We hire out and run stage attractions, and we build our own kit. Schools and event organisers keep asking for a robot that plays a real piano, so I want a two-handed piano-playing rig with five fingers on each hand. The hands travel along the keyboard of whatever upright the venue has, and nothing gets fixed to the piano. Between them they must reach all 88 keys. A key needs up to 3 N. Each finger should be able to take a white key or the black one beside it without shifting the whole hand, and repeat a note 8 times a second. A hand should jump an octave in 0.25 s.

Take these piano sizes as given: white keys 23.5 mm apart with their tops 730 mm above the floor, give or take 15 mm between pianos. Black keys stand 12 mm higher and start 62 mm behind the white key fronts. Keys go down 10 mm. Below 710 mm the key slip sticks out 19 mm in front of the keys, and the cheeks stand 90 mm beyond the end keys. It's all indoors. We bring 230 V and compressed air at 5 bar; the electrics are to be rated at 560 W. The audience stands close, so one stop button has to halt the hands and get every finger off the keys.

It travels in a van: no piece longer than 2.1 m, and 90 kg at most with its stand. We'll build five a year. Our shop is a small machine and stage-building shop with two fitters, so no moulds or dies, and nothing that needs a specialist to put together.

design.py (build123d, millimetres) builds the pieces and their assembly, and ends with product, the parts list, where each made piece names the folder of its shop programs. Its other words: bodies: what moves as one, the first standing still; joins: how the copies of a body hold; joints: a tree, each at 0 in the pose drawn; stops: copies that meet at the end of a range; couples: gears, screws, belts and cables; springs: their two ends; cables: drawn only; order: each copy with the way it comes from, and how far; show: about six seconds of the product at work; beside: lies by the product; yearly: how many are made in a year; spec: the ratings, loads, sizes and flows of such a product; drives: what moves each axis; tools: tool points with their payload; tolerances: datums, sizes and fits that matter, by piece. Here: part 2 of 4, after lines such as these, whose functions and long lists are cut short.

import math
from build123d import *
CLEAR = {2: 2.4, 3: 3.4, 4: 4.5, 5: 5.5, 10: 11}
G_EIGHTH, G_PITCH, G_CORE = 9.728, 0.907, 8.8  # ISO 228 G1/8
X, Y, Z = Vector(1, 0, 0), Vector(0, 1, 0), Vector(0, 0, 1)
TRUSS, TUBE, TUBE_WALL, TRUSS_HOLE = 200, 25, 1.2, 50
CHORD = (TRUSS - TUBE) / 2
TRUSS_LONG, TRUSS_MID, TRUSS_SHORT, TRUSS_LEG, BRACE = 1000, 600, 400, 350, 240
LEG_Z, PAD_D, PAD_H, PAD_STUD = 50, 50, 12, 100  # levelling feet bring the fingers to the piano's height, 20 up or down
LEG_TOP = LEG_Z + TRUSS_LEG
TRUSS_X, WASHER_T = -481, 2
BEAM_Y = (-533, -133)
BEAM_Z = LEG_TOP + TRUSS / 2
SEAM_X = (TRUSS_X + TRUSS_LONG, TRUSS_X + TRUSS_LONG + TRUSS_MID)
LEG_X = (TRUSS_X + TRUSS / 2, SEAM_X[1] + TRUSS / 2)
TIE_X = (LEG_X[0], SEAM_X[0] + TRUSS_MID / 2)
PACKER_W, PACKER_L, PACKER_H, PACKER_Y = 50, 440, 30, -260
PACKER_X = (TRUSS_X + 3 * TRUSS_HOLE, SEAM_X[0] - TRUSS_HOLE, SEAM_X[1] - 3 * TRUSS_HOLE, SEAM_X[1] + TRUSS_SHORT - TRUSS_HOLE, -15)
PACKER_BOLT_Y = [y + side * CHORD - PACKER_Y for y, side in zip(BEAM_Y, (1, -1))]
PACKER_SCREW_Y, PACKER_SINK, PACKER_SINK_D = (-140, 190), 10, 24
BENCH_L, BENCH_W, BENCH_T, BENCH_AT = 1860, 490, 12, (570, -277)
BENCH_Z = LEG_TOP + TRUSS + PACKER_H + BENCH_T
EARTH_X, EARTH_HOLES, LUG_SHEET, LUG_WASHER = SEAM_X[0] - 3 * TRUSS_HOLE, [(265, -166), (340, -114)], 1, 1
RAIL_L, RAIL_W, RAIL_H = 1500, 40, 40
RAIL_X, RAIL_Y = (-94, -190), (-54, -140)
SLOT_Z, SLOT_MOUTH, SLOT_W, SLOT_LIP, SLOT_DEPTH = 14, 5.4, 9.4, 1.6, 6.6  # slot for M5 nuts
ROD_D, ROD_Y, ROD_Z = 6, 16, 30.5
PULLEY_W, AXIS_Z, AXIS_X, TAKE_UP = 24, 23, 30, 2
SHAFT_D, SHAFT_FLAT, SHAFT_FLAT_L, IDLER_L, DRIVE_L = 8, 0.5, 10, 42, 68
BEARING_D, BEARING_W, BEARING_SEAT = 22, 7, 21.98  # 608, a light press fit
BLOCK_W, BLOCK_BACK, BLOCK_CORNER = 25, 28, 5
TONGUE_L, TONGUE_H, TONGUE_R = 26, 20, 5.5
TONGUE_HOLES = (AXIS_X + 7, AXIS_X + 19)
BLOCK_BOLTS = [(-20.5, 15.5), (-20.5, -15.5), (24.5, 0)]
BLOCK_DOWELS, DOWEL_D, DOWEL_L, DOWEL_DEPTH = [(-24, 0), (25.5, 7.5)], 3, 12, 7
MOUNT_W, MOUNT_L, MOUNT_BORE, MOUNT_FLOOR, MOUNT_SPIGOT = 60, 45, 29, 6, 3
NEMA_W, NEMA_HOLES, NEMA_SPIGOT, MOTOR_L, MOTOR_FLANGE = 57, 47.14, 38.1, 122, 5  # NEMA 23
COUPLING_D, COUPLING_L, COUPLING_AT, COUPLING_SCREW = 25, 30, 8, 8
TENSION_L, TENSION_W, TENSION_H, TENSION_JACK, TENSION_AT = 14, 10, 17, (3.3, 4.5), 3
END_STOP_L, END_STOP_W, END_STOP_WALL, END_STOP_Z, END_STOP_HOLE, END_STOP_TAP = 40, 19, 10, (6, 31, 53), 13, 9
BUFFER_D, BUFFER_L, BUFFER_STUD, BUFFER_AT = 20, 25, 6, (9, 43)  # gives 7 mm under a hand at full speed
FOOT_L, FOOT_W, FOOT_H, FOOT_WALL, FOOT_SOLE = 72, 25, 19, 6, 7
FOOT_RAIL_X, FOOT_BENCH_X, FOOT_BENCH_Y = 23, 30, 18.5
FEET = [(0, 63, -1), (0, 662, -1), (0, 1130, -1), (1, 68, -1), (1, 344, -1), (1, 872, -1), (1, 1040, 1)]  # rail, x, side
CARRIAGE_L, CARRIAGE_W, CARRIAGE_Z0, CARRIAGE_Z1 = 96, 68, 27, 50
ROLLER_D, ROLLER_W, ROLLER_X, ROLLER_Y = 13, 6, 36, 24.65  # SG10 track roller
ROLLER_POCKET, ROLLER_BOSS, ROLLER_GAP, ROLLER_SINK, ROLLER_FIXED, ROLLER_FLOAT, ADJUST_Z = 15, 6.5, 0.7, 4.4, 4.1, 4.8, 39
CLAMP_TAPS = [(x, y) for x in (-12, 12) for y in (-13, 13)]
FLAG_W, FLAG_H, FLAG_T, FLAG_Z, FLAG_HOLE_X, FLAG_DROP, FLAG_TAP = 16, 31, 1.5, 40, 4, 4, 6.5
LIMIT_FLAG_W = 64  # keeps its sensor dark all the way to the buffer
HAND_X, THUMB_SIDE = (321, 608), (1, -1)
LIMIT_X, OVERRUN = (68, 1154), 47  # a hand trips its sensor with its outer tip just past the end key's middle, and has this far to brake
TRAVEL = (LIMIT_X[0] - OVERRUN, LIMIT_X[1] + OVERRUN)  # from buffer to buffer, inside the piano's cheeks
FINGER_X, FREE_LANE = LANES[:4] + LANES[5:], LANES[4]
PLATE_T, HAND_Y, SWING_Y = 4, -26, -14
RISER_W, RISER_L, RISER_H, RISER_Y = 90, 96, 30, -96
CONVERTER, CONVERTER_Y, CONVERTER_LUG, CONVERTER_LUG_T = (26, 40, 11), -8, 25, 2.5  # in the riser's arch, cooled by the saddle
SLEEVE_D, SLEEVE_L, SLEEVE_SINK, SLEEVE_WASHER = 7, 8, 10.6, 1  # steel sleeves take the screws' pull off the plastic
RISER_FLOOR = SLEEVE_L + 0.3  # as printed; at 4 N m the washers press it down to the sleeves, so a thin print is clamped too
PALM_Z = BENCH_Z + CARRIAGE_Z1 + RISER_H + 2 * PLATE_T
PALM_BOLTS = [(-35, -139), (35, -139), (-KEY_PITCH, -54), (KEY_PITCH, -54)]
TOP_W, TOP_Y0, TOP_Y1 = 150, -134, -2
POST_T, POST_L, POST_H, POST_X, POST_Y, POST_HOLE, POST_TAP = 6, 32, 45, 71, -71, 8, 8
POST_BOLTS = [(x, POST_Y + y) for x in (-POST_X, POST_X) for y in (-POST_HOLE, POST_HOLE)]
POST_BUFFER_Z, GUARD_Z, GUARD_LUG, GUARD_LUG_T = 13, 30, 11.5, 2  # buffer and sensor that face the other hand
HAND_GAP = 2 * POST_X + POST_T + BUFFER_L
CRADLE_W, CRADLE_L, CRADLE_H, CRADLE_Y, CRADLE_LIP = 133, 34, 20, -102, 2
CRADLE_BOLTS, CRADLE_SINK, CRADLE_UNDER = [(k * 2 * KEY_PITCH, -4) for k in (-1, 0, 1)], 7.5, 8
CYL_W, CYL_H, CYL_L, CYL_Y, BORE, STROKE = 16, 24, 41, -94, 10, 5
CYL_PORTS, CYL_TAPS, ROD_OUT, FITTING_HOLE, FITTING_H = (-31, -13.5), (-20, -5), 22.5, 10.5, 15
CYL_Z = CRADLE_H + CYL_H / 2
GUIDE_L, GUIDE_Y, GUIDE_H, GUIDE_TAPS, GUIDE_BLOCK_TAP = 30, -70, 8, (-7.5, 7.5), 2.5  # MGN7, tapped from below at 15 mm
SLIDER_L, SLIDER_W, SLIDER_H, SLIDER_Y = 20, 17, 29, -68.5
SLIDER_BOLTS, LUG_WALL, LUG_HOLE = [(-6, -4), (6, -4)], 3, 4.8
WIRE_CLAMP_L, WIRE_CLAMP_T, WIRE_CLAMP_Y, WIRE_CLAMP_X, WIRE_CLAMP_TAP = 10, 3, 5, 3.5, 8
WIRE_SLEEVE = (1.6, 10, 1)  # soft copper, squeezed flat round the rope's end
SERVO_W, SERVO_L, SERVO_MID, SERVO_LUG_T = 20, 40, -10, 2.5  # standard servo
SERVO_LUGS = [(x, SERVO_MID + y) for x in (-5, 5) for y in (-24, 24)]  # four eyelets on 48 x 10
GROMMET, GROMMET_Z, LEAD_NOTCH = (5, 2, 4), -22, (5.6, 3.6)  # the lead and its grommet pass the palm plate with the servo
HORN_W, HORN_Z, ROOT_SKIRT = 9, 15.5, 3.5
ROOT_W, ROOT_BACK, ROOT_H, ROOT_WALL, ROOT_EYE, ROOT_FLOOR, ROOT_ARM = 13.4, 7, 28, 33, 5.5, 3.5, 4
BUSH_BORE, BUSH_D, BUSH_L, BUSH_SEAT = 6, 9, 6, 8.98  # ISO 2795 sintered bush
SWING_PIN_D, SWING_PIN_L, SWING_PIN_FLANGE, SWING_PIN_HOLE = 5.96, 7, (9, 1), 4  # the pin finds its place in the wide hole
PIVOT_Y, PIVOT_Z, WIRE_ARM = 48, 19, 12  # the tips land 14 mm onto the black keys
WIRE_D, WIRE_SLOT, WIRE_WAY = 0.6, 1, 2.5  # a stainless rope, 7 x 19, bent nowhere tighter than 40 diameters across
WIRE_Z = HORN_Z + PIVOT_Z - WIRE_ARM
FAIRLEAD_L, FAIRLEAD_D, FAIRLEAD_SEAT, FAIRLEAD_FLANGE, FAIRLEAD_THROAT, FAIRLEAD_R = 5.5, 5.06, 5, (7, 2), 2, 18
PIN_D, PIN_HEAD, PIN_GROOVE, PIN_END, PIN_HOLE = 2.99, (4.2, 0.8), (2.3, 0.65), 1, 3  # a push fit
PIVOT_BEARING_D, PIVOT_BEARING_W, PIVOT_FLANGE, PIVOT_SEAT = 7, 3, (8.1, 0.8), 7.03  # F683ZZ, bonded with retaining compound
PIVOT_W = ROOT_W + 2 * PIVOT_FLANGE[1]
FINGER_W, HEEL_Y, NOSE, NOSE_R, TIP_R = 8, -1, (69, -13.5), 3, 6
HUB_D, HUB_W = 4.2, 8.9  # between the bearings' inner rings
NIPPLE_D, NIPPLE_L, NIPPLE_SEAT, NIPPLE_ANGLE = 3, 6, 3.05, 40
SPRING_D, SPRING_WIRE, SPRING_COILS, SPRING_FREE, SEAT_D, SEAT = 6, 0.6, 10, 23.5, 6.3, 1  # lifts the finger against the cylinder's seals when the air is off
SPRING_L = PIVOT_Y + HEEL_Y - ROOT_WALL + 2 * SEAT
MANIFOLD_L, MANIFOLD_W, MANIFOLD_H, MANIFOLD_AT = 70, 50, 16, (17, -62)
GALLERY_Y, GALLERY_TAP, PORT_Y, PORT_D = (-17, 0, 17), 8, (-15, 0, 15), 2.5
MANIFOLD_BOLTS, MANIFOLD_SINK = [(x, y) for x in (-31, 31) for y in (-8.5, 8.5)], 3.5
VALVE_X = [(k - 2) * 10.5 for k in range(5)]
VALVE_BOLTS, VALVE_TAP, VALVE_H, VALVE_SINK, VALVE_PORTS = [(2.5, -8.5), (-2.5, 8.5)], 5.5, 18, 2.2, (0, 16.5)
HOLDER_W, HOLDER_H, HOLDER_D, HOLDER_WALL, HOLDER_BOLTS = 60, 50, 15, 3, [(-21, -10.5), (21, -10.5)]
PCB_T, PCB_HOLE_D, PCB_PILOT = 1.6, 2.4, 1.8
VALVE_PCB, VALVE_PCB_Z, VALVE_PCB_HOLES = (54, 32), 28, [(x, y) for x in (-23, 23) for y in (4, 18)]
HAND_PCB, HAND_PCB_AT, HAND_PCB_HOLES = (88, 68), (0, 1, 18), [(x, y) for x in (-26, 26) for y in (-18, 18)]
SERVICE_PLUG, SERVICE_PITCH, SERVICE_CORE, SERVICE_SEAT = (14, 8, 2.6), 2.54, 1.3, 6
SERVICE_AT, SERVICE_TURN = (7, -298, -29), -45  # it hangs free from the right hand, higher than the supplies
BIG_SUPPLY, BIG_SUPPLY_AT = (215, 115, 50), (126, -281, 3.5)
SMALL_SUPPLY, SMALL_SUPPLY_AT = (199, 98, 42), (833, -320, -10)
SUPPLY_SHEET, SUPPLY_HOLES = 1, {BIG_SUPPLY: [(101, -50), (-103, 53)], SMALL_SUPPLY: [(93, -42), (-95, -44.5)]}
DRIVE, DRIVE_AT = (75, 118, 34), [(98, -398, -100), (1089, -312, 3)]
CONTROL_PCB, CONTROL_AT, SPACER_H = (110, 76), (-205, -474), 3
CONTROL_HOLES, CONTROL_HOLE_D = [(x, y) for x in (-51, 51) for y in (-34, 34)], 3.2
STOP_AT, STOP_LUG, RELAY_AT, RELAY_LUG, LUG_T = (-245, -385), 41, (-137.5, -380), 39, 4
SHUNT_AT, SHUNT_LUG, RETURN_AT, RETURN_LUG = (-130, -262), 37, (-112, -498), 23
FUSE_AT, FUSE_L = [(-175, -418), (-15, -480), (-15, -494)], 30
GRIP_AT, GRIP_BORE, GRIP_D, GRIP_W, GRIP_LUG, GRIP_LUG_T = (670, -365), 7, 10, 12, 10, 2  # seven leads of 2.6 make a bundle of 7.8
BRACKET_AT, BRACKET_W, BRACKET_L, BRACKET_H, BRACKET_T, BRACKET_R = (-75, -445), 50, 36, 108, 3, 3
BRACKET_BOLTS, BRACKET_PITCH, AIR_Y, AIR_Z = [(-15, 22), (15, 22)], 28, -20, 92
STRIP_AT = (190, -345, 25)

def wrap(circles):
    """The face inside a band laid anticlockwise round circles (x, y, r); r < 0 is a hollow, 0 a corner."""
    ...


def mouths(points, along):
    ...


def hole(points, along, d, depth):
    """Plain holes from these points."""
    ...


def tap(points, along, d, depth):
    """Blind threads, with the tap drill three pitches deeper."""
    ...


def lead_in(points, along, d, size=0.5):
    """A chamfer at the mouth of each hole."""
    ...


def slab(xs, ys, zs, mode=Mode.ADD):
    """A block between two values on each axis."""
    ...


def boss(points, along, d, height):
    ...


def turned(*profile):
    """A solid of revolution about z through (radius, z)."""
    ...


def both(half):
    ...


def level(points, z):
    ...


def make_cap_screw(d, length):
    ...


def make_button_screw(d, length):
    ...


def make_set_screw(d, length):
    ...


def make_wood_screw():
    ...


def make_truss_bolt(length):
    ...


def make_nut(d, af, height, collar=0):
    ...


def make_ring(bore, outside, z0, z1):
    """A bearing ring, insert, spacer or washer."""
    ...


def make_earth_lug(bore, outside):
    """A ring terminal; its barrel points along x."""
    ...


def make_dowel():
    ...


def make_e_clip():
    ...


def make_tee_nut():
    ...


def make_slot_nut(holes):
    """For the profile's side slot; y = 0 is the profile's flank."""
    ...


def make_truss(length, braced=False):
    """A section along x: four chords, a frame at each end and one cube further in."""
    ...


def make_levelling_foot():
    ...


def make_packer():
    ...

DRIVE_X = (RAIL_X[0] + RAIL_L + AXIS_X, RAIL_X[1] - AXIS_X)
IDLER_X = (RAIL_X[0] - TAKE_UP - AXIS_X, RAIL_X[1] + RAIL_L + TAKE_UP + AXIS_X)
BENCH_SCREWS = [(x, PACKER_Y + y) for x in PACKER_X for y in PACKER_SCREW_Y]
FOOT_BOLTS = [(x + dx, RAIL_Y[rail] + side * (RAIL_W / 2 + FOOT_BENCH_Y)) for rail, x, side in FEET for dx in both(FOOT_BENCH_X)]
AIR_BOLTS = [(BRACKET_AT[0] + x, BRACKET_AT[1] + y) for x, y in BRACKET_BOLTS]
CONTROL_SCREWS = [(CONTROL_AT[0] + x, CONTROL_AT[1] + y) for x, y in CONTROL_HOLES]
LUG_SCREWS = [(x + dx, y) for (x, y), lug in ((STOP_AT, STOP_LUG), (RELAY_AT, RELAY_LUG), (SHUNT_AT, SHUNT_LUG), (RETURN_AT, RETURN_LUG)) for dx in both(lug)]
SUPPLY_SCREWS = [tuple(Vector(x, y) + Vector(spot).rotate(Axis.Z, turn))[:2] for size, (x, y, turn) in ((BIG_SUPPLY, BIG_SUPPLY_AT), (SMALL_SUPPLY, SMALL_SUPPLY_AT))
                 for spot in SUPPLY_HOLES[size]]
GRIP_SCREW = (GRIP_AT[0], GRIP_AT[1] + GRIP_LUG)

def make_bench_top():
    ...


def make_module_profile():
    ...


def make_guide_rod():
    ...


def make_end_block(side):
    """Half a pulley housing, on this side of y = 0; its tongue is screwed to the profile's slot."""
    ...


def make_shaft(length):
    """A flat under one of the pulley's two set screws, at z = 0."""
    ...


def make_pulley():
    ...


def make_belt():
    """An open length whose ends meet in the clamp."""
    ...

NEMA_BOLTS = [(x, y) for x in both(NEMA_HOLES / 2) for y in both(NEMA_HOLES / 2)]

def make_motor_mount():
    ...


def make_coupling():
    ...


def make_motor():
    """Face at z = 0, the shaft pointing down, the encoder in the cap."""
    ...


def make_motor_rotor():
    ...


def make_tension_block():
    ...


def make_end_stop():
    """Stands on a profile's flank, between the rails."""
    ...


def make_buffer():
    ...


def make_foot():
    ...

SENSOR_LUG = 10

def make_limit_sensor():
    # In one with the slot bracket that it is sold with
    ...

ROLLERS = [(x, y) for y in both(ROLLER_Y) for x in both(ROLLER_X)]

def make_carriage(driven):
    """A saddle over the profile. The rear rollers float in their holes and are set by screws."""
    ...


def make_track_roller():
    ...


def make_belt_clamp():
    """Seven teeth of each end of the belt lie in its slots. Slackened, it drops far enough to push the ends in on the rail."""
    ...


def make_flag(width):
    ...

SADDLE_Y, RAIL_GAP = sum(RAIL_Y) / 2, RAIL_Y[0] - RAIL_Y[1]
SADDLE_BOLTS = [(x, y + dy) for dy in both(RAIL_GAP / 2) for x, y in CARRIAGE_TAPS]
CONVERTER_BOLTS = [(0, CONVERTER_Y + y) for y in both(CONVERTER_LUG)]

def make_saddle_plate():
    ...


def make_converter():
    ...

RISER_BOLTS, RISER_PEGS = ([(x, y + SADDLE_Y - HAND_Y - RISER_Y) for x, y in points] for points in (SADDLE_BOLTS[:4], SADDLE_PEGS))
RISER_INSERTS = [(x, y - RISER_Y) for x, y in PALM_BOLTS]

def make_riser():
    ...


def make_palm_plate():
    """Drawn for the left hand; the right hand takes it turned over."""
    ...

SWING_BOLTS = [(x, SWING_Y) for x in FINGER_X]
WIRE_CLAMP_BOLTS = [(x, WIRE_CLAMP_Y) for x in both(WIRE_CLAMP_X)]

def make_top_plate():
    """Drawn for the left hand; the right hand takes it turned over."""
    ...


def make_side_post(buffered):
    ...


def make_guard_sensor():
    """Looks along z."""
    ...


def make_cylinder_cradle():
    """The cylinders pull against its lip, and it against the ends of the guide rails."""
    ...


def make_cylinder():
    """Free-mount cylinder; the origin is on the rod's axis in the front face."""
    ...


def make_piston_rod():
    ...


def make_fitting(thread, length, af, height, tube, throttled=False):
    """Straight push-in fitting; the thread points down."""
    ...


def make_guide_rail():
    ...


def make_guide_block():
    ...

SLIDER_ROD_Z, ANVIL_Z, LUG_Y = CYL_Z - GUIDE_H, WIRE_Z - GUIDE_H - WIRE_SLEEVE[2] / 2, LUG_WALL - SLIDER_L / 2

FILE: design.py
def make_slider():
    """The rope is clamped on its flat top. Two nuts hold the piston rod wherever it falls in the lug's wide hole, so rod and guide don't bind."""
    with BuildPart() as slider:
        slab(both(SLIDER_W / 2), both(SLIDER_L / 2), (0, ANVIL_Z))
        slab(both(SLIDER_W / 2), (-SLIDER_L / 2, LUG_Y), (0, SLIDER_H))
        hole(level(SLIDER_BOLTS, 0), Z, CLEAR[2], ANVIL_Z)
        hole([(0, -SLIDER_L / 2, SLIDER_ROD_Z)], Y, LUG_HOLE, LUG_WALL)
        tap(level(WIRE_CLAMP_BOLTS, ANVIL_Z), -Z, 3, WIRE_CLAMP_TAP)
    return slider.part


def make_wire_clamp():
    """Bears on the sleeve alone, with a screw on each side of it."""
    with BuildPart() as clamp:
        with BuildSketch():
            with Locations((0, WIRE_CLAMP_Y)):
                RectangleRounded(SLIDER_W, WIRE_CLAMP_L, 1.5)
            with Locations(*WIRE_CLAMP_BOLTS):
                Circle(CLEAR[3] / 2, mode=Mode.SUBTRACT)
        extrude(amount=WIRE_CLAMP_T)
    return clamp.part


def make_wire_sleeve():
    with BuildPart() as sleeve:
        Box(*WIRE_SLEEVE)
        hole([(0, -WIRE_SLEEVE[1] / 2, 0)], Y, WIRE_D, WIRE_SLEEVE[1])
    return sleeve.part


def make_wire_nipple():
    with BuildPart() as nipple:
        boss([(-NIPPLE_L / 2, 0, 0)], X, NIPPLE_D, NIPPLE_L)
    return nipple.part


def make_servo():
    """The origin is on the output's axis, under the lugs."""
    with BuildPart() as servo:
        with BuildSketch(Plane.XY.offset(-27)):
            with Locations((0, SERVO_MID)):
                RectangleRounded(SERVO_W, SERVO_L, 1.5)
        extrude(amount=36)
        with BuildSketch(), Locations((0, SERVO_MID)):
            RectangleRounded(18, 55, 2)
        extrude(amount=SERVO_LUG_T)
        with Locations((0, SERVO_MID + (SERVO_L + GROMMET[1]) / 2, GROMMET_Z)):
            Box(*GROMMET)
        boss([(0, 0, 9)], Z, 13, 1.5)
        hole([(0, 0, 10.5)], -Z, 6.04, 8)
        hole([(0, 0, 2.5)], Z, 9, 3)
        hole(level(SERVO_LUGS, 0), Z, CLEAR[3], SERVO_LUG_T)
    return servo.part


def make_servo_horn():
    with BuildPart() as horn:
        boss([(0, 0, 2.55)], Z, 8.9, 2.9)
        boss([(0, 0, 2.55)], Z, 6, 9)
        slab(both(HORN_W / 2 - 0.06), both(ROOT_BACK), (11, HORN_Z))
        hole([(0, 0, HORN_Z)], -Z, 3, 6.5)
    return horn.part


ROOT_WIRE_Z = PIVOT_Z - WIRE_ARM


def root_outline():
    """In y and z, from the top of the horn: column, arm, the spring's wall and the eye."""
    return wrap([(1 - ROOT_BACK, 1 - ROOT_SKIRT, 1), (ROOT_WALL, 4 - ROOT_SKIRT, 4), (PIVOT_Y, PIVOT_Z, ROOT_EYE), (ROOT_WALL - 2, 11, 2),
                 (ROOT_WALL - 7.5, ROOT_ARM + 3.5, -3.5), (ROOT_BACK + 3.5, ROOT_ARM + 3.5, -3.5), (ROOT_BACK - 1, ROOT_H - 1, 1), (1 - ROOT_BACK, ROOT_H - 1, 1)])


def make_finger_root():
    """Swings between the servo's horn and a pin under the top plate; the wire crosses the swing axis through it."""
    with BuildPart() as root:
        extrude(Plane.YZ * root_outline(), ROOT_W / 2, both=True)
        slab(both(HORN_W / 2), (ROOT_WALL, 2 * PIVOT_Y), both(2 * PIVOT_Z), Mode.SUBTRACT)
        slab(both(HORN_W / 2), both(PIVOT_Y), (-ROOT_SKIRT, 0), Mode.SUBTRACT)
        hole([(-ROOT_W / 2, PIVOT_Y, PIVOT_Z)], X, PIVOT_SEAT, ROOT_W)
        for side in (1, -1):
            lead_in([(side * ROOT_W / 2, PIVOT_Y, PIVOT_Z)], -X * side, PIVOT_SEAT, 0.3)
        hole([(0, 0, 0)], Z, CLEAR[3], ROOT_H)
        hole([(0, 0, ROOT_FLOOR)], Z, 6, ROOT_H)
        hole([(0, 0, ROOT_H)], -Z, BUSH_SEAT, BUSH_L)
        lead_in([(0, 0, ROOT_H)], -Z, BUSH_SEAT, 0.3)
        hole([(0, -ROOT_BACK, ROOT_WIRE_Z)], Y, FAIRLEAD_SEAT, 2 * ROOT_BACK + 2)
        lead_in([(0, -ROOT_BACK, ROOT_WIRE_Z)], Y, FAIRLEAD_SEAT, 0.3)
        hole([(0, ROOT_WALL, ROOT_WIRE_Z)], -Y, SEAT_D, SEAT)
        hole([(0, ROOT_WALL, ROOT_WIRE_Z)], -Y, WIRE_WAY, 6)
    return root.part


def make_swing_pin():
    """Tapped right through; z = 0 is the flange's face under the top plate."""
    r, (flange, t) = SWING_PIN_D / 2, SWING_PIN_FLANGE
    with BuildPart() as pin:
        turned((1.5, 0), (flange / 2, 0), (flange / 2, t), (r, t), (r, SWING_PIN_L - 0.6), (r - 0.6, SWING_PIN_L), (1.5, SWING_PIN_L))
    return pin.part


FAIRLEAD_SHANK = FAIRLEAD_L - FAIRLEAD_FLANGE[1]
FAIRLEAD_MOUTH = FAIRLEAD_THROAT + 2 * (FAIRLEAD_R - math.sqrt(FAIRLEAD_R ** 2 - FAIRLEAD_L ** 2))


def make_fairlead():
    """A trumpet that the rope lies in when the finger swings; its throat is at z = 0."""
    r, flange = FAIRLEAD_D / 2, FAIRLEAD_FLANGE[0] / 2
    with BuildPart() as fairlead:
        with BuildSketch(Plane.XZ):
            with BuildLine():
                Polyline((FAIRLEAD_THROAT / 2, 0), (r, 0), (r, FAIRLEAD_SHANK), (flange, FAIRLEAD_SHANK), (flange, FAIRLEAD_L), (FAIRLEAD_MOUTH / 2, FAIRLEAD_L))
                TangentArc((FAIRLEAD_THROAT / 2, 0), (FAIRLEAD_MOUTH / 2, FAIRLEAD_L), tangent=(0, 1))
            make_face()
        revolve(axis=Axis.Z)
    return fairlead.part


def on_quadrant(r, ahead=0):
    """In y and z: so far from the pin along the heel's front face, and so far ahead of that face."""
    return tuple(Vector(ahead, -r).rotate(Axis.Z, NIPPLE_ANGLE))[:2]


def finger_outline():
    """In y and z, from the pin: hub, heel, two knuckles and the nose."""
    heel = -WIRE_ARM - 4
    return wrap([(0, 0, 4.5), (HEEL_Y - 3.5, -7.5, -3.5), (HEEL_Y + 0.5, heel + 0.5, 0.5), (3, heel + 4, 4), (*on_quadrant(WIRE_ARM + 3), 0), (*on_quadrant(WIRE_ARM - 3, 3.5), -3.5),
                 (24, 4, -8), (41, -6, -15), (*NOSE, NOSE_R), (41, -6, 22), (24, 5, 14)])


def make_finger():
    """The heel is a quadrant: the rope unwinds from a slot in it, and its nipple lies in a notch at the front."""
    with BuildPart() as finger:
        extrude(Plane.YZ * finger_outline(), FINGER_W / 2, both=True)
        boss([(-HUB_W / 2, 0, 0)], X, HUB_D, HUB_W)
        hole([(-HUB_W / 2, 0, 0)], X, PIN_HOLE, HUB_W)
        hole([(0, HEEL_Y + SEAT, -WIRE_ARM)], -Y, SEAT_D, 2 * SEAT)
        hole([(-HUB_W / 2, *on_quadrant(WIRE_ARM))], X, NIPPLE_SEAT, HUB_W)
        with BuildSketch(Plane.YZ):
            with Locations((0, -WIRE_ARM)):
                Rectangle(2 * WIRE_ARM, WIRE_ARM)
            Circle(WIRE_ARM - WIRE_D / 2, mode=Mode.SUBTRACT)
        extrude(amount=WIRE_SLOT / 2, both=True, mode=Mode.SUBTRACT)
    return finger.part


def tip_outline():
    with BuildSketch() as outline:
        with Locations(Location((*NOSE, 0), 127)):
            Circle(TIP_R)
            Rectangle(5, 2 * TIP_R, align=(Align.MIN, Align.CENTER))
            with Locations((5, 0)):
                Rectangle(TIP_R, 2 * TIP_R, align=(Align.MIN, Align.CENTER), mode=Mode.SUBTRACT)
        add(finger_outline(), mode=Mode.SUBTRACT)
    return outline.sketch


def make_fingertip():
    with BuildPart() as tip:
        extrude(tip_outline(), FINGER_W, dir=Z)
    return tip.part


PIN_CLIP_Z = PIVOT_W + 0.1
PIN_L = PIN_CLIP_Z + PIN_GROOVE[1] + PIN_END


def make_pivot_pin():
    r, head, groove = PIN_D / 2, PIN_HEAD[0] / 2, PIN_GROOVE[0] / 2
    with BuildPart() as pin:
        turned((0, -PIN_HEAD[1]), (head, -PIN_HEAD[1]), (head, 0), (r, 0), (r, PIN_CLIP_Z), (groove, PIN_CLIP_Z),
               (groove, PIN_L - PIN_END), (r, PIN_L - PIN_END), (r, PIN_L - 0.3), (r - 0.3, PIN_L), (0, PIN_L))
    return pin.part


def make_pivot_bearing():
    """The outer ring, its flange at z = 0."""
    bore, r, (flange, t) = 3.15, PIVOT_BEARING_D / 2, PIVOT_FLANGE
    with BuildPart() as ring:
        turned((bore, 0), (flange / 2, 0), (flange / 2, t), (r, t), (r, PIVOT_BEARING_W), (bore, PIVOT_BEARING_W))
        turned((2.35, 0.2), (bore, 0.2), (bore, PIVOT_BEARING_W - 0.2), (2.35, PIVOT_BEARING_W - 0.2))  # shields and balls
    return ring.part


def make_return_spring():
    return make_ring(SPRING_D - 2 * SPRING_WIRE, SPRING_D, 0, SPRING_L)


VALVE_TAPS = [(x + dx, y) for x in VALVE_X for dx, y in VALVE_BOLTS]
VALVE_FEEDS = [(x, y) for x in VALVE_X for y in PORT_Y]


def make_manifold():
    """Supply in the middle gallery, exhaust in the outer two, G1/8 at both ends."""
    with BuildPart() as manifold:
        slab(both(MANIFOLD_L / 2), both(MANIFOLD_W / 2), (0, MANIFOLD_H))
        for side in (1, -1):
            ends = [(side * MANIFOLD_L / 2, y, MANIFOLD_H / 2) for y in GALLERY_Y]
            hole(ends, -X * side, G_CORE, MANIFOLD_L / 2)
            hole(ends, -X * side, G_EIGHTH, GALLERY_TAP)
        hole(level(VALVE_FEEDS, MANIFOLD_H), -Z, PORT_D, MANIFOLD_H / 2)
        tap(level(VALVE_TAPS, MANIFOLD_H), -Z, 2, VALVE_TAP)
        hole(level(MANIFOLD_BOLTS, MANIFOLD_H), -Z, CLEAR[3], MANIFOLD_H)
        hole(level(MANIFOLD_BOLTS, MANIFOLD_H), -Z, 6, MANIFOLD_SINK)
    return manifold.part


def make_valve():
    with BuildPart() as valve:
        slab(both(5), (-25, 21.5), (0, VALVE_H))
        slab(both(5), (21.5, 34), (0, 28))
        chamfer(valve.edges().filter_by(Axis.Z), 0.5)
        boss([(0, -19, VALVE_H)], Z, 4, 1)
        with BuildSketch(Plane.XZ.offset(15)), Locations((0, VALVE_H / 2)):  # the end cap's seam
            Rectangle(12, VALVE_H)
            Rectangle(9.4, VALVE_H - 0.6, mode=Mode.SUBTRACT)
            Rectangle(9.4, VALVE_H, align=(Align.CENTER, Align.MAX), mode=Mode.SUBTRACT)
        extrude(amount=0.4, mode=Mode.SUBTRACT)
        hole([(x, -25, 6) for x in both(2.5)], Y, 1.6, 2)
        hole([(0, y, 0) for y in PORT_Y], Z, PORT_D, 3)
        hole([(0, y, VALVE_H) for y in VALVE_PORTS], -Z, 5, 4.5)
        hole(level(VALVE_BOLTS, VALVE_H), -Z, 2.2, VALVE_H)
        hole(level(VALVE_BOLTS, VALVE_H), -Z, 4.1, VALVE_SINK)
    return valve.part


def make_board_holder():
    with BuildPart() as holder:
        slab(both(HOLDER_W / 2), (-HOLDER_D, 0), (0, HOLDER_H))
        chamfer(holder.edges().filter_by(Axis.X).group_by(Axis.Z)[-1].sort_by(Axis.Y)[0], 8)
        slab(both(HOLDER_W / 2 - 2), (-HOLDER_D, -HOLDER_WALL), (HOLDER_WALL, HOLDER_H), Mode.SUBTRACT)
        boss([(x, -HOLDER_WALL, VALVE_PCB_Z + z) for x, z in VALVE_PCB_HOLES], -Y, 5.5, HOLDER_WALL)
        hole([(x, 0, VALVE_PCB_Z + z) for x, z in VALVE_PCB_HOLES], -Y, PCB_PILOT, 2 * HOLDER_WALL)
        hole(level(HOLDER_BOLTS, 0), Z, CLEAR[3], HOLDER_WALL)
        with Locations(*[(x - MANIFOLD_AT[0], y - TOP_Y1) for x, y in SWING_BOLTS[2:4]]):  # clears the swing pins' screws
            Box(7.5, 8, 2 * HOLDER_WALL, mode=Mode.SUBTRACT)
    return holder.part


def make_valve_board():
    with BuildPart() as board:
        slab(both(VALVE_PCB[0] / 2), (0, VALVE_PCB[1]), (0, PCB_T))
        hole(level(VALVE_PCB_HOLES, 0), Z, PCB_HOLE_D, PCB_T)
    return board.part


def make_hand_board():
    with BuildPart() as board:
        slab(both(HAND_PCB[0] / 2), both(HAND_PCB[1] / 2), (0, PCB_T))
        hole(level(HAND_PCB_HOLES, 0), Z, PCB_HOLE_D, PCB_T)
    return board.part


def make_service_plug():
    """The cores are crimped in at x = 0."""
    l, w, h = SERVICE_PLUG
    with BuildPart() as plug:
        slab((0, l), both(w / 2), both(h / 2))
        hole([(l, k * SERVICE_PITCH, 0) for k in (-1, 0, 1)], -X, 1, SERVICE_SEAT)
    return plug.part


# ---- Electrics and air

def make_controller_board():
    with BuildPart() as board:
        slab(both(CONTROL_PCB[0] / 2), both(CONTROL_PCB[1] / 2), (0, PCB_T))
        hole(level(CONTROL_HOLES, 0), Z, CONTROL_HOLE_D, PCB_T)
    return board.part


def screw_corners(size):
    with Locations(*level(SUPPLY_HOLES[size], SUPPLY_SHEET)):
        Box(10, 10, size[2], align=(Align.CENTER, Align.CENTER, Align.MIN), mode=Mode.SUBTRACT)


def screw_heads(points, along, d):
    """The cross-recessed heads on a bought unit's case."""
    boss(points, along, d, 1)
    with mouths([Vector(p) + along for p in points], along):
        for turn in (0, 90):
            Box(0.6 * d, 0.15 * d, 1.4, rotation=(0, 0, turn), mode=Mode.SUBTRACT)


def supply_shell(size, step):
    """A sheet case, open over the terminals at its +x end."""
    l, w, h = size
    slab(both(l / 2), both(w / 2), (0, h))
    slab((1 - l / 2, l / 2), both(w / 2 - 1), (1, h - 1), Mode.SUBTRACT)
    slab((l / 2 - step, l / 2), both(w / 2 - 1), (1, h), Mode.SUBTRACT)
    slab((l / 2 - step - 1, l / 2 - step), both(w / 2 - 1), (26, h))
    for y in both(w / 2 - 1.5):  # the cover's seams
        slab(both(l / 2), (y - 0.2, y + 0.2), (h - 0.4, h), Mode.SUBTRACT)
    hole([(l / 2 - 6.5, w / 2, h - 14)], -Y, 3.5, SUPPLY_SHEET)
    screw_corners(size)
    hole(level(SUPPLY_HOLES[size], 0), Z, CLEAR[3], SUPPLY_SHEET)


def make_motor_supply():
    l, w, h = BIG_SUPPLY
    with BuildPart() as case:
        supply_shell(BIG_SUPPLY, 22)
        with BuildSketch(Plane.XY.offset(h)):
            with Locations((-68, -22)):
                for r in (29, 20):
                    Circle(r)
                    Circle(r - 4.5, mode=Mode.SUBTRACT)
                for turn in (0, 60, 120):
                    Rectangle(60, 3, rotation=turn, mode=Mode.SUBTRACT)
            with Locations((58, 0)), GridLocations(6.5, 48, 6, 2):
                SlotOverall(24, 2.4, rotation=90)
            with Locations((63, -48)):  # the voltage selector
                Rectangle(6, 10)
        extrude(amount=-1, mode=Mode.SUBTRACT)
        with BuildSketch(Plane.XZ):
            with Locations((82, 30)), GridLocations(7, 20, 3, 2):
                SlotOverall(10, 2.4, rotation=90)
            with Locations((38, 4)), GridLocations(6.5, 1, 9, 1):
                Circle(1.2)
        extrude(amount=w, both=True, mode=Mode.SUBTRACT)
        screw_heads([(x, -w / 2, z) for x, z in ((-51, 41), (35, 41), (56, 23))], -Y, 5)
        screw_heads([(x - 68, y - 22, h) for x in both(25) for y in both(25)], Z, 5.5)
        hole([(x - 68, y - 22, h) for x, y in ((-4, 3), (4, 3), (0, -4))], -Z, 2, 0.5)
    return case.part


def make_servo_supply():
    l, w, h = SMALL_SUPPLY
    cell = Face(Wire.make_polygon([Vector(2.6, 0).rotate(Axis.Z, 60 * k) for k in range(6)]))
    with BuildPart() as case:
        supply_shell(SMALL_SUPPLY, 16)
        slab((l / 2 - 16, l / 2), (-w / 2, 1 - w / 2), (10, h), Mode.SUBTRACT)
        fields = ((Plane.XY.offset(h) * Pos(-9, 0), 13), (Plane.XZ.offset(w / 2) * Pos(-9, 26), 4))
        extrude([plane * spot * cell for plane, rows in fields for spot in HexLocations(3.3, 30, rows).local_locations], -1, clean=False, mode=Mode.SUBTRACT)
    return case.part


def make_supply_works(size, poles):
    """What a supply holds: board, transformer, capacitors, and the terminal strip."""
    l, w, h = size
    with BuildPart() as works:
        slab((2 - l / 2, l / 2 - 1), both(w / 2 - 2), (1, 8))
        screw_corners(size)
        slab((-30, 15), both(22), (8, h - 6))
        boss([(x, y, 8) for x in (-70, 45) for y in both(22)], Z, 24, h - 16)
        slab((l / 2 - 15, l / 2 - 2), both(poles * 4.75 + 0.5), (8, 22))
        screws = [(l / 2 - 8, (k - (poles - 1) / 2) * 9.5) for k in range(poles)]
        with Locations(*level(screws, 20)):
            Box(12, 8.3, 6, mode=Mode.SUBTRACT)
        boss(level(screws, 17), Z, 6.5, 2.5)
    return works.part


def make_terminal_cover(size, poles):
    with BuildPart() as cover:
        slab((size[0] / 2 - 15, size[0] / 2 - 2), both(poles * 4.75 + 0.5), (22, 23))
    return cover.part


def make_motor_drive():
    """A cover on a finned heat sink, whose flange stands at -x."""
    w, l, h = DRIVE
    end, sink = l / 2 - 8, 10
    with BuildPart() as drive:
        slab(both(w / 2), both(l / 2 - 1), (0, sink))
        slab((3.5 - w / 2, w / 2), both(end), (sink, h))
        slab((-w / 2, 3 - w / 2), both(l / 2), (0, h + 1))
        with Locations((1.5, 0, 4)), GridLocations(5, 1, 14, 1):
            Box(3.4, l, 8, mode=Mode.SUBTRACT)
        for y, groups, slots in ((-end, 36, 8), (end, 52, 4)):
            with Locations((1.5, y, 25)), GridLocations(groups, 1, 2, 1), GridLocations(3.2, 1, slots, 1):
                Box(1.5, 4, 12, mode=Mode.SUBTRACT)
        slab(both(9), (end - 2, end), (25, 31), Mode.SUBTRACT)  # the setting switches
        with Locations((0, end - 1.5, 29)), GridLocations(2.54, 1, 6, 1):
            Box(1.4, 1, 2)
        hole([(-14, end, 28)], -Y, 5, 2)
        for side in (1, -1):
            slab((-6, 9), (side * end, side * (l / 2 - 2)), (sink, sink + 1))
            screw_heads([(1.5, side * (end + 3), sink + 1)], Z, 5)
            hole([(1.5 + x, side * (end + 4), sink) for x in both(12.5)], -Z, 3.2, 3)
            hole([(-w / 2, side * (l / 2 - 3), h / 2)], X, 4.5, 3)
            slab((-w / 2, 3 - w / 2), (side * (l / 2 - 3), side * l / 2), (h / 2 - 2, h / 2 + 2), Mode.SUBTRACT)
    return drive.part


def make_drive_terminals():
    w = DRIVE[0]
    with BuildPart() as plugs:
        for y, poles in ((-36, 6), (-3, 6), (33, 7)):
            slab((w / 2, w / 2 + 11), (y - poles * 2.5, y + poles * 2.5 + 3), (12, 26))
            hole([(w / 2 + 6, y + 1.5 + (k - (poles - 1) / 2) * 5, 26) for k in range(poles)], -Z, 3.4, 3)
        slab((w / 2, w / 2 + 3), both(51), (12, 22))
    return plugs.part


def make_tape(span, height, width, hem=1, flap=0):
    with BuildPart() as tape:
        slab(both(width / 2), both(span / 2 + 0.3), (hem, height + 0.3))
        slab(both(width), both(span / 2), (0, height), Mode.SUBTRACT)
        if flap:
            with BuildSketch(Plane.YZ.offset(2 - width / 2)):
                Polygon((span / 5, height), (span / 2, height), (span / 2, height + flap), (span / 2 - 6, height + flap), align=None)
            extrude(amount=0.6)
    return tape.part


def lugged_box(size, lug):
    l, w, h = size
    slab(both(l / 2), both(w / 2), (0, h))
    slab(both(lug + 6), both(7), (0, LUG_T))
    hole([(x, 0, 0) for x in both(lug)], Z, CLEAR[3], LUG_T)


def make_stop_box():
    with BuildPart() as box:
        lugged_box((68, 68, 54), STOP_LUG)
        fillet(box.edges().filter_by(Axis.Z).group_by(SortBy.LENGTH)[-1], 6)
        hole([(0, 0, 54)], -Z, 22, 20)
    return box.part


def make_stop_button():
    with BuildPart() as button:
        turned((0, 34), (11, 34), (11, 54), (14.5, 54), (14.5, 62), (11, 62), (11, 68), (20, 70), (20, 77), (14, 81), (0, 82))
    return button.part


def make_stop_contactor():
    with BuildPart() as contactor:
        lugged_box((64, 36, 40), RELAY_LUG)
        with Locations((0, 0, 40)), GridLocations(15, 26, 4, 2):
            Box(11, 10, 12, mode=Mode.SUBTRACT)
    return contactor.part


def make_fuse_holder():
    with BuildPart() as holder:
        slab(both(FUSE_L / 2), both(6), (0, 10))
        fillet(holder.edges().filter_by(Axis.X), 2)
    return holder.part


def make_shunt_regulator():
    with BuildPart() as shunt:
        lugged_box((60, 36, 22), SHUNT_LUG)
        with Locations((0, 0, 22)), GridLocations(6, 1, 9, 1):
            Box(3, 40, 10, mode=Mode.SUBTRACT)
    return shunt.part


def make_return_block():
    with BuildPart() as block:
        lugged_box((36, 18, 18), RETURN_LUG)
        with Locations((0, 0, 18)), GridLocations(6.5, 8, 5, 2):
            Hole(2, 8)
    return block.part


def make_cord_grip():
    """A P-clip as its screw closes it; the leads run along x."""
    with BuildPart() as grip:
        boss([(-GRIP_W / 2, 0, GRIP_D / 2)], X, GRIP_D, GRIP_W)
        slab(both(GRIP_W / 2), (0, GRIP_LUG + 5), (0, GRIP_LUG_T))
        hole([(-GRIP_W / 2, 0, GRIP_D / 2)], X, GRIP_BORE, GRIP_W)
        hole([(0, GRIP_LUG, 0)], Z, CLEAR[3], GRIP_LUG_T)
    return grip.part


def make_air_bracket():
    with BuildPart() as bracket:
        r, t = BRACKET_R, BRACKET_T
        extrude(Plane.YZ * wrap([(r + t, r + t, r + t), (BRACKET_L, 0, 0), (BRACKET_L, t, 0), (r + t, r + t, -r), (t, BRACKET_H, 0), (0, BRACKET_H, 0)]), BRACKET_W / 2, both=True)
        hole(level(BRACKET_BOLTS, 0), Z, CLEAR[4], t)
        hole([(x, 0, AIR_Z) for x in both(BRACKET_PITCH / 2)], Y, CLEAR[4], t)
    return bracket.part


AIR_INLET, AIR_OUTLETS = (-34, AIR_Y, 0), [(56, AIR_Y + y, 0) for y in (8, -8)]


def make_air_unit():
    """Filter, regulator and gauge, with the dump valve and two outlets; y = 0 is its back."""
    with BuildPart() as unit:
        slab((-20, 46), (-40, 0), both(18))
        boss([(0, AIR_Y, -18)], -Z, 32, 58)
        boss([(0, AIR_Y, 18)], Z, 28, 34)
        boss([(0, -40, 0)], -Y, 36, 18)
        slab((24, 46), (-33, -7), (18, 48))
        boss([AIR_INLET], X, 14, 14)
        hole([AIR_INLET], X, 8, 14)
        boss(AIR_OUTLETS, -X, 12, 10)
        hole(AIR_OUTLETS, -X, 6, 10)
        hole([(x, 0, 0) for x in both(BRACKET_PITCH / 2)], -Y, 4, 10)
    return unit.part


def make_socket_strip():
    with BuildPart() as strip:
        slab(both(90), both(32), (0, 30))
        fillet(strip.edges().filter_by(Axis.Z), 8)
        boss([(-55, 0, 30), (0, 0, 30)], Z, 34, 22)
        with Locations((55, 0, 30)), PolarLocations(9, 3):
            Box(7, 2, 10, mode=Mode.SUBTRACT)
    return strip.part


# ---- Places. A screw's head points the way that is named.

DOWN, FRONT, REAR, LEFT, RIGHT = Rot(180, 0, 0), Rot(90, 0, 0), Rot(-90, 0, 0), Rot(0, -90, 0), Rot(0, 90, 0)
ACROSS = Plane.YZ.location


def on(parents, *places):
    return [parent * place for parent in parents for place in places]


def spots(points, z=0, turn=Rot()):
    return [Pos(x, y, z) * turn for x, y in points]

def flank(rail, x, side):
    """On a profile's flank at bench level, y pointing out."""
    return Pos(x, RAIL_Y[rail] + side * RAIL_W / 2, BENCH_Z) * Rot(0, 0, 90 - 90 * side)


def lying(x, y, turn=0):
    return Pos(x, y, BENCH_Z) * Rot(0, 0, turn)


TIE_Y = BEAM_Y[0] + TRUSS / 2
truss_bolts = ([Pos(x - TUBE, y + dy, BEAM_Z - TRUSS_HOLE) * LEFT for y in BEAM_Y for x in SEAM_X for dy in both(CHORD)]
               + [Pos(x + k * TRUSS_HOLE, y + k * way * CHORD, LEG_TOP + TUBE) for y, way in zip(BEAM_Y, (-1, 1)) for x in LEG_X for k in (1, -1)]
               + [Pos(x + k * TRUSS_HOLE, y, BEAM_Z - k * CHORD) * turn for y, turn in ((TIE_Y - TUBE, FRONT), (TIE_Y + TRUSS + TUBE, REAR)) for x in TIE_X for k in (1, -1)])
packers = [Pos(x, PACKER_Y, BENCH_Z - BENCH_T - PACKER_H) for x in PACKER_X]
packer_bolts = on(packers[:4], *[Pos(0, y, PACKER_H - PACKER_SINK) for y in PACKER_BOLT_Y])
earth_bolt = Pos(EARTH_X, BEAM_Y[1] - CHORD, BEAM_Z + TRUSS / 2) * Rot(0, 0, 90)
nut_seats = [bolt * Pos(0, 0, -grip) * DOWN for bolts, grip in ((truss_bolts, 2 * TUBE), (packer_bolts, PACKER_H - PACKER_SINK + TUBE), ([earth_bolt], TUBE)) for bolt in bolts]
ON_WASHER = Pos(0, 0, WASHER_T)
pads = [Pos(x + k * TRUSS_HOLE, y + k * way * math.copysign(CHORD, x), 0) for y, way in zip(BEAM_Y, (-1, 1)) for x in LEG_X for k in (1, -1)]
pad_seats = on(pads, Pos(0, 0, LEG_Z) * DOWN) + on(pads, Pos(0, 0, LEG_Z + TUBE))

rails = [Pos(x, y, BENCH_Z) for x, y in zip(RAIL_X, RAIL_Y)]
drive_ends, idler_ends = ([Pos(x, y, BENCH_Z + AXIS_Z) * Rot(0, 0, 180 * (x > 0)) for x, y in zip(xs, RAIL_Y)] for xs in (DRIVE_X, IDLER_X))
ends = drive_ends + idler_ends
axles = [Pos(x, y, BENCH_Z + AXIS_Z) * FRONT * Rot(0, 0, 180 * (x > 0)) for xs in (DRIVE_X, IDLER_X) for x, y in zip(xs, RAIL_Y)]
bearings = on(axles, Pos(0, 0, PULLEY_W / 2), Pos(0, 0, -PULLEY_W / 2 - BEARING_W))
mounts = on(axles[:2], Pos(0, 0, BLOCK_W))
motors = on(mounts, Pos(0, 0, MOUNT_L))
feet = [flank(*foot) for foot in FEET]
REACH = [(TRAVEL[0], TRAVEL[1] - HAND_GAP), (TRAVEL[0] + HAND_GAP, TRAVEL[1])]  # the hands can't pass each other
STOP_OUT = CARRIAGE_L / 2 + BUFFER_L + END_STOP_L / 2
end_stops = [flank(1, TRAVEL[0] - STOP_OUT, 1), flank(0, TRAVEL[1] + STOP_OUT, -1)]
sensors = on([flank(1, x + dx, 1) for x, dx in zip(LIMIT_X, both(LIMIT_FLAG_W / 2))], Pos(0, 0, SLOT_Z))  # between the rails
earth_studs = [flank(rail, EARTH_X, 1) * Pos(0, 0, SLOT_Z) for rail in (0, 1)]
earth_lugs = on(earth_studs, REAR * Rot(0, 0, 180))
JACK_L = 20
TENSION_X = AXIS_X + TONGUE_L + JACK_L / 2
tensioners = [flank(0, IDLER_X[0] + TENSION_X, -1), flank(1, IDLER_X[1] - TENSION_X, 1)]

drive_carriages = [Pos(x, y, BENCH_Z) for x, y in zip(HAND_X, RAIL_Y)]
idle_carriages = [Pos(x, y, BENCH_Z) for x, y in zip(HAND_X, RAIL_Y[::-1])]
carriages = [c for pair in zip(drive_carriages, idle_carriages) for c in pair]
flags = [carriage * Rot(0, 0, turn) * Pos(0, -CARRIAGE_W / 2, FLAG_Z) * FRONT for carriage, turn in ((idle_carriages[0], 180), (drive_carriages[1], 180), (drive_carriages[1], 0))]
saddles = [Pos(x, SADDLE_Y, BENCH_Z + CARRIAGE_Z1) for x in HAND_X]
hands = [Pos(x, HAND_Y, PALM_Z) for x in HAND_X]
posts = on(hands, *[Pos(x, POST_Y, 0) for x in both(POST_X)])
buffer_post = posts.pop(2)
guard = buffer_post * Pos(-POST_T / 2, 0, GUARD_Z) * LEFT
buffers = on(end_stops, Pos(END_STOP_L / 2, *BUFFER_AT) * RIGHT) + [buffer_post * Pos(-POST_T / 2, 0, POST_BUFFER_Z) * LEFT]
risers = on(hands, Pos(0, RISER_Y, -PLATE_T - RISER_H))
cradles = on(hands, Pos(0, CRADLE_Y, 0))
TOP_Z = POST_H + PLATE_T
lanes = [hand * Pos(side * x, 0, 0) for hand, side in zip(hands, THUMB_SIDE) for x in FINGER_X]
cylinders = on(lanes, Pos(0, CYL_Y, CYL_Z))
sliders = on(lanes, Pos(0, SLIDER_Y, GUIDE_H))
wire_sleeves = on(lanes, Pos(0, SLIDER_Y + WIRE_CLAMP_Y, WIRE_Z))
wire_clamps = on(sliders, Pos(0, 0, ANVIL_Z + WIRE_SLEEVE[2]))
servos = on(lanes, Pos(0, SWING_Y, 0))
roots = on(servos, Pos(0, 0, HORN_Z))
fairleads = on(roots, Pos(0, FAIRLEAD_SHANK - ROOT_BACK, ROOT_WIRE_Z) * FRONT)
fingers = on(roots, Pos(0, PIVOT_Y, PIVOT_Z))
pins = on(fingers, Pos(-PIVOT_W / 2, 0, 0) * RIGHT)
nipples = on(fingers, Pos(0, *on_quadrant(WIRE_ARM)))
pivot_bearings = on(pins, Pos(), Pos(0, 0, PIVOT_W) * DOWN)
manifolds = [hand * Pos(side * MANIFOLD_AT[0], MANIFOLD_AT[1], TOP_Z) for hand, side in zip(hands, THUMB_SIDE)]
valves = [manifold * Pos(side * x, 0, MANIFOLD_H) for manifold, side in zip(manifolds, THUMB_SIDE) for x in VALVE_X]
holder = hands[0] * Pos(MANIFOLD_AT[0], TOP_Y1, TOP_Z)
valve_board = holder * Pos(0, -2 * HOLDER_WALL, VALVE_PCB_Z) * FRONT
hand_boards = on(risers, Pos(HAND_PCB_AT))
service_plug = hands[1] * Pos(SERVICE_AT) * Rot(0, 0, SERVICE_TURN)
cylinder_ports = on(cylinders, *spots([(0, y) for y in CYL_PORTS], CYL_H / 2))
valve_ports = on(valves, *spots([(0, y) for y in VALVE_PORTS], VALVE_H))
inlets, plugs = ([m * Pos(way * side * MANIFOLD_L / 2, y, MANIFOLD_H / 2) * Rot(0, 90 * way * side, 0) * Rot(0, 0, 90) for m, side in zip(manifolds, THUMB_SIDE) for y in GALLERY_Y] for way in (-1, 1))

big_supply, small_supply = lying(*BIG_SUPPLY_AT), lying(*SMALL_SUPPLY_AT)
motor_drives = [lying(*at) for at in DRIVE_AT]
bracket = lying(*BRACKET_AT)
fuses, cord_grip = [lying(*at) for at in FUSE_AT], lying(*GRIP_AT)
air_unit = bracket * Pos(0, 0, AIR_Z)
controller = lying(*CONTROL_AT) * Pos(0, 0, SPACER_H)
# One length of screw holds all the electrics: it goes 8 to 12 mm into the bench, and no point comes through.
fixings = [place for points, grip in ((CONTROL_SCREWS, SPACER_H + PCB_T), (LUG_SCREWS, LUG_T), (SUPPLY_SCREWS, SUPPLY_SHEET), ([GRIP_SCREW], GRIP_LUG_T))
           for place in spots(points, BENCH_Z + grip)]
socket_strip = Pos(*STRIP_AT[:2], 0) * Rot(0, 0, STRIP_AT[2])


def copies(piece, places):
    return [place * piece for place in places]


def flipped(z):
    """A plate in both hands, turned over in the right one."""
    return [hand * Pos(0, 0, z) * Rot(0, 90 - 90 * side, 0) for hand, side in zip(hands, THUMB_SIDE)]


if __name__ == "__main__":
    rod_nut = make_nut(4, 7, 2)
    lock_nut, slot_nut = make_nut(4, 7, 3.2, 1.8), make_slot_nut([0])
    cylinder_fitting, valve_fitting = (make_fitting(5, 3.5, 8, FITTING_H, 4, throttled) for throttled in (True, False))
    assembly = Compound(children=[
        *copies(make_levelling_foot(), pads),  # Levelling foot
        *copies(make_ring(10.5, 20, 0, WASHER_T), pad_seats),  # Levelling washer
        *copies(make_nut(10, 16, 8.4), on(pad_seats, ON_WASHER)),  # Levelling nut
        *copies(make_truss(TRUSS_LEG), [Pos(x, y, LEG_Z) * LEFT for y in BEAM_Y for x in LEG_X]),  # Truss leg
        *copies(make_truss(TRUSS_LONG, braced=True), [Pos(TRUSS_X, y, BEAM_Z) for y in BEAM_Y]),  # Long truss
        *copies(make_truss(TRUSS_MID), [Pos(SEAM_X[0], y, BEAM_Z) for y in BEAM_Y]),  # Middle truss
        *copies(make_truss(TRUSS_SHORT), [Pos(SEAM_X[1], y, BEAM_Z) for y in BEAM_Y]),  # Short truss
        *copies(make_truss(TRUSS), [Pos(x, TIE_Y, BEAM_Z) * Rot(0, 0, 90) for x in TIE_X]),  # Truss cube
        *copies(make_ring(10.5, 20, 0, WASHER_T), truss_bolts + packer_bolts + [earth_bolt] + nut_seats),  # Truss washer
        *copies(make_truss_bolt(70), on(truss_bolts, ON_WASHER)),  # Truss bolt
        *copies(make_truss_bolt(70), on(packer_bolts, ON_WASHER)),  # Packer bolt
        earth_bolt * ON_WASHER * make_earth_lug(10.5, 18),  # Truss earth lug-1
        earth_bolt * Pos(0, 0, WASHER_T + LUG_SHEET) * make_truss_bolt(45),  # Earth bolt-1
        *copies(make_nut(10, 16, 8.4, 3), on(nut_seats, ON_WASHER)),  # Truss nut
        *copies(make_packer(), packers),  # Packer
        lying(*BENCH_AT) * make_bench_top(),  # Bench top-1
        *copies(make_wood_screw(), spots(BENCH_SCREWS, BENCH_Z)),  # Bench screw
        *copies(make_tee_nut(), spots(FOOT_BOLTS + AIR_BOLTS, BENCH_Z - BENCH_T)),  # Tee nut

        *copies(make_module_profile(), rails),  # Module profile
        *copies(make_guide_rod(), on(rails, *[Pos(0, y, ROD_Z) for y in both(ROD_Y)])),  # Guide rod
        *copies(make_foot(), feet),  # Foot
        *copies(slot_nut, on(feet, *[Pos(x, 0, SLOT_Z) for x in both(FOOT_RAIL_X)]) + on(sensors, Pos(SENSOR_LUG, 0, 0)) + on(tensioners, Pos(0, 0, SLOT_Z)) + earth_studs),  # Slot nut
        *copies(make_slot_nut(both(END_STOP_HOLE)), on(end_stops, Pos(0, 0, SLOT_Z))),  # End stop nut
        *copies(make_end_stop(), end_stops),  # End stop
        *copies(make_cap_screw(5, 16), on(end_stops, *[Pos(x, END_STOP_WALL, SLOT_Z) * REAR for x in both(END_STOP_HOLE)])),  # End stop screw
        *copies(make_button_screw(5, 12), on(feet, *[Pos(x, FOOT_WALL, SLOT_Z) * REAR for x in both(FOOT_RAIL_X)])),  # Foot screw
        *copies(make_button_screw(4, 20), spots(FOOT_BOLTS, BENCH_Z + FOOT_SOLE)),  # Hold-down screw
        *copies(make_end_block(1), ends),  # End block A
        *copies(make_end_block(-1), ends),  # End block B
        *copies(make_dowel(), on(ends, *[Pos(x, DOWEL_L / 2, z) * FRONT for x, z in BLOCK_DOWELS])),  # Block dowel
        *copies(make_slot_nut(TONGUE_HOLES), on(ends, *[Rot(turn, 0, 0) * Pos(0, RAIL_W / 2, side * (SLOT_Z - AXIS_Z)) for turn, side in ((0, 1), (180, -1))])),  # Double slot nut
        *copies(make_button_screw(5, 10), on(ends, *[Pos(x, side * BLOCK_W, SLOT_Z - AXIS_Z) * turn for side, turn in ((1, REAR), (-1, FRONT)) for x in TONGUE_HOLES])),  # Tongue screw
        *copies(make_cap_screw(4, 60), on(axles, *spots(BLOCK_BOLTS, -BLOCK_W, DOWN))),  # Block screw
        *copies(lock_nut, on(axles[2:], *spots(BLOCK_BOLTS, BLOCK_W))),  # Block nut
        *copies(make_ring(12.9, BEARING_D, 0, BEARING_W), bearings),  # Pulley bearing outer
        *copies(make_ring(SHAFT_D, 12.5, 0, BEARING_W), bearings),  # Pulley bearing inner
        *copies(make_shaft(DRIVE_L), axles[:2]),  # Drive shaft
        *copies(make_shaft(IDLER_L), axles[2:]),  # Idler shaft
        *copies(make_pulley(), axles),  # Pulley
        *copies(make_set_screw(4, 8), on(axles, Pos(SHAFT_D / 2 - SHAFT_FLAT + 8, 0, 0) * RIGHT, Pos(0, SHAFT_D / 2 + 8, 0) * REAR)),  # Pulley set screw with thread lock
        *copies(make_belt(), [Pos((a + b) / 2, y, BENCH_Z + AXIS_Z) for a, b, y in zip(DRIVE_X, IDLER_X, RAIL_Y)]),  # Belt
        *copies(make_motor_mount(), mounts),  # Motor mount
        *copies(make_coupling(), on(mounts, Pos(0, 0, COUPLING_AT))),  # Coupling
        *copies(make_motor(), motors),  # Motor
        *copies(make_motor_rotor(), motors),  # Motor rotor
        *copies(make_cap_screw(5, 16), on(motors, *spots(NEMA_BOLTS, MOTOR_FLANGE))),  # Motor screw
        *copies(make_tension_block(), on(tensioners, Pos(0, 0, TENSION_AT))),  # Tension block
        *copies(make_cap_screw(5, 16), on(tensioners, Pos(0, TENSION_W, SLOT_Z) * REAR)),  # Tension block screw
        *copies(make_set_screw(4, JACK_L), on(tensioners, Pos(-JACK_L / 2, TENSION_JACK[0], TENSION_AT + TENSION_JACK[1]) * LEFT)),  # Jack screw
        *copies(make_buffer(), buffers),  # Buffer
        *copies(make_limit_sensor(), sensors),  # Limit sensor
        *copies(make_button_screw(5, 8), on(sensors, Pos(SENSOR_LUG, 3, 0) * REAR)),  # Sensor screw
        *copies(make_earth_lug(5.3, 10), earth_lugs),  # Rail earth lug
        *copies(make_ring(5.3, 10, 0, LUG_WASHER), on(earth_lugs, Pos(0, 0, LUG_SHEET))),  # Earth washer
        *copies(make_button_screw(5, 8), on(earth_lugs, Pos(0, 0, LUG_SHEET + LUG_WASHER))),  # Earth screw

        *copies(make_carriage(True), drive_carriages),  # Drive carriage
        *copies(make_carriage(False), idle_carriages),  # Idle carriage
        *copies(make_track_roller(), on(carriages, *spots(ROLLERS, ROD_Z))),  # Track roller
        *copies(make_cap_screw(4, 25), on(carriages, *spots(ROLLERS, CARRIAGE_Z1 - ROLLER_SINK))),  # Roller screw
        *copies(lock_nut, on(carriages, *spots(ROLLERS, ROD_Z - ROLLER_W / 2, DOWN))),  # Roller nut
        *copies(make_set_screw(3, 6), on(carriages, *[Pos(x, ROLLER_Y + 8, ADJUST_Z) * REAR for x in both(ROLLER_X)])),  # Roller set screw
        *copies(make_belt_clamp(), drive_carriages),  # Belt clamp
        *copies(make_button_screw(3, 8), on(drive_carriages, *spots(CLAMP_TAPS, CARRIAGE_Z1))),  # Clamp screw with thread lock
        *copies(make_flag(LIMIT_FLAG_W), flags[:2]),  # Limit flag
        flags[2] * make_flag(FLAG_W),  # Flag-1
        *copies(make_button_screw(3, 6), on(flags, *[Pos(x, 0, FLAG_T) for x in both(FLAG_HOLE_X)])),  # Flag screw
        *copies(make_saddle_plate(), saddles),  # Saddle plate
        *copies(make_cap_screw(5, 12), on(saddles, *spots(SADDLE_BOLTS[4:], PLATE_T))),  # Saddle screw
        *copies(make_converter(), on(saddles, Pos(0, CONVERTER_Y, PLATE_T))),  # Converter
        *copies(make_button_screw(3, 6), on(saddles, *spots(CONVERTER_BOLTS, PLATE_T + CONVERTER_LUG_T))),  # Converter screw
        *copies(make_riser(), risers),  # Riser
        *copies(make_ring(5.3, SLEEVE_D, 0, SLEEVE_L), on(risers, *spots(RISER_BOLTS))),  # Riser sleeve
        *copies(make_ring(5.3, 10, 0, SLEEVE_WASHER), on(risers, *spots(RISER_BOLTS, RISER_FLOOR))),  # Riser washer
        *copies(make_cap_screw(5, 20), on(risers, *spots(RISER_BOLTS, RISER_FLOOR + SLEEVE_WASHER))),  # Riser screw with thread lock
        *copies(make_ring(4, 5, -8, 0), on(risers, *spots(RISER_INSERTS, RISER_H))),  # Riser insert

        *copies(make_palm_plate(), flipped(-PLATE_T / 2)),  # Palm plate
        *copies(make_button_screw(4, 10), on(hands, *spots(PALM_BOLTS))),  # Palm screw
        *copies(make_side_post(False), posts),  # Side post
        buffer_post * make_side_post(True),  # Buffer post-1
        guard * make_guard_sensor(),  # Guard sensor-1
        *copies(make_button_screw(3, 6), on([guard], *[Pos(0, y, GUARD_LUG_T) for y in both(GUARD_LUG)])),  # Guard screw
        *copies(make_button_screw(3, 10), on(hands, *spots(POST_BOLTS, -PLATE_T, DOWN))),  # Post screw
        *copies(make_guide_rail(), on(lanes, Pos(0, GUIDE_Y, 0))),  # Guide rail
        *copies(make_guide_block(), on(lanes, Pos(0, SLIDER_Y, 0))),  # Guide block
        *copies(make_button_screw(3, 8), on(lanes, *spots([(0, GUIDE_Y + y) for y in GUIDE_TAPS], -PLATE_T, DOWN))),  # Guide screw
        *copies(make_slider(), sliders),  # Slider
        *copies(make_cap_screw(2, 16), on(sliders, *spots(SLIDER_BOLTS, ANVIL_Z))),  # Slider screw with thread lock
        *copies(make_wire_sleeve(), wire_sleeves),  # Wire sleeve
        *copies(make_wire_clamp(), wire_clamps),  # Wire clamp
        *copies(make_cap_screw(3, 10), on(wire_clamps, *spots(WIRE_CLAMP_BOLTS, WIRE_CLAMP_T))),  # Wire screw with thread lock
        *copies(make_cylinder_cradle(), cradles),  # Cylinder cradle
        *copies(make_cap_screw(3, 16), on(cradles, *spots(CRADLE_BOLTS, CRADLE_H - CRADLE_SINK))),  # Cradle screw with thread lock
        *copies(make_cylinder(), cylinders),  # Cylinder
        *copies(make_piston_rod(), cylinders),  # Piston rod
        *copies(rod_nut, on(sliders, Pos(0, -SLIDER_L / 2, SLIDER_ROD_Z) * FRONT)),  # Rod nut
        *copies(rod_nut, on(sliders, Pos(0, LUG_Y, SLIDER_ROD_Z) * REAR)),  # Rod lock nut
        *copies(make_cap_screw(3, 16), on(lanes, *spots([(0, CYL_Y + y) for y in CYL_TAPS], CRADLE_UNDER, DOWN))),  # Cylinder screw with thread lock
        *copies(cylinder_fitting, cylinder_ports),  # Cylinder fitting
        *copies(make_servo(), servos),  # Servo
        *copies(make_servo_horn(), servos),  # Servo horn
        *copies(make_button_screw(3, 6), on(servos, *spots(SERVO_LUGS, SERVO_LUG_T))),  # Servo screw
        *copies(make_finger_root(), roots),  # Finger root
        *copies(make_ring(BUSH_BORE, BUSH_D, 0, BUSH_L), on(roots, Pos(0, 0, ROOT_H - BUSH_L))),  # Swing bush
        *copies(make_fairlead(), fairleads),  # Fairlead
        *copies(make_button_screw(3, 8), on(roots, Pos(0, 0, ROOT_FLOOR))),  # Horn screw with thread lock
        *copies(make_pivot_bearing(), pivot_bearings),  # Pivot bearing outer
        *copies(make_ring(PIN_HOLE, 4.3, 0, PIVOT_BEARING_W), pivot_bearings),  # Pivot bearing inner
        *copies(make_finger(), fingers),  # Finger
        *copies(make_fingertip(), on(fingers, Pos(-FINGER_W / 2, 0, 0) * ACROSS)),  # Fingertip
        *copies(make_pivot_pin(), pins),  # Pivot pin
        *copies(make_e_clip(), on(pins, Pos(0, 0, PIN_CLIP_Z + 0.03))),  # E-clip
        *copies(make_return_spring(), on(roots, Pos(0, ROOT_WALL - SEAT, ROOT_WIRE_Z) * REAR)),  # Return spring
        *copies(make_wire_nipple(), nipples),  # Wire nipple
        *copies(make_top_plate(), flipped(POST_H + PLATE_T / 2)),  # Top plate
        *copies(make_button_screw(3, 10), on(hands, *spots(POST_BOLTS, TOP_Z))),  # Top screw
        *copies(make_swing_pin(), on(servos, Pos(0, 0, POST_H) * DOWN)),  # Swing pin
        *copies(make_button_screw(3, 10), on(servos, Pos(0, 0, TOP_Z))),  # Swing screw with thread lock
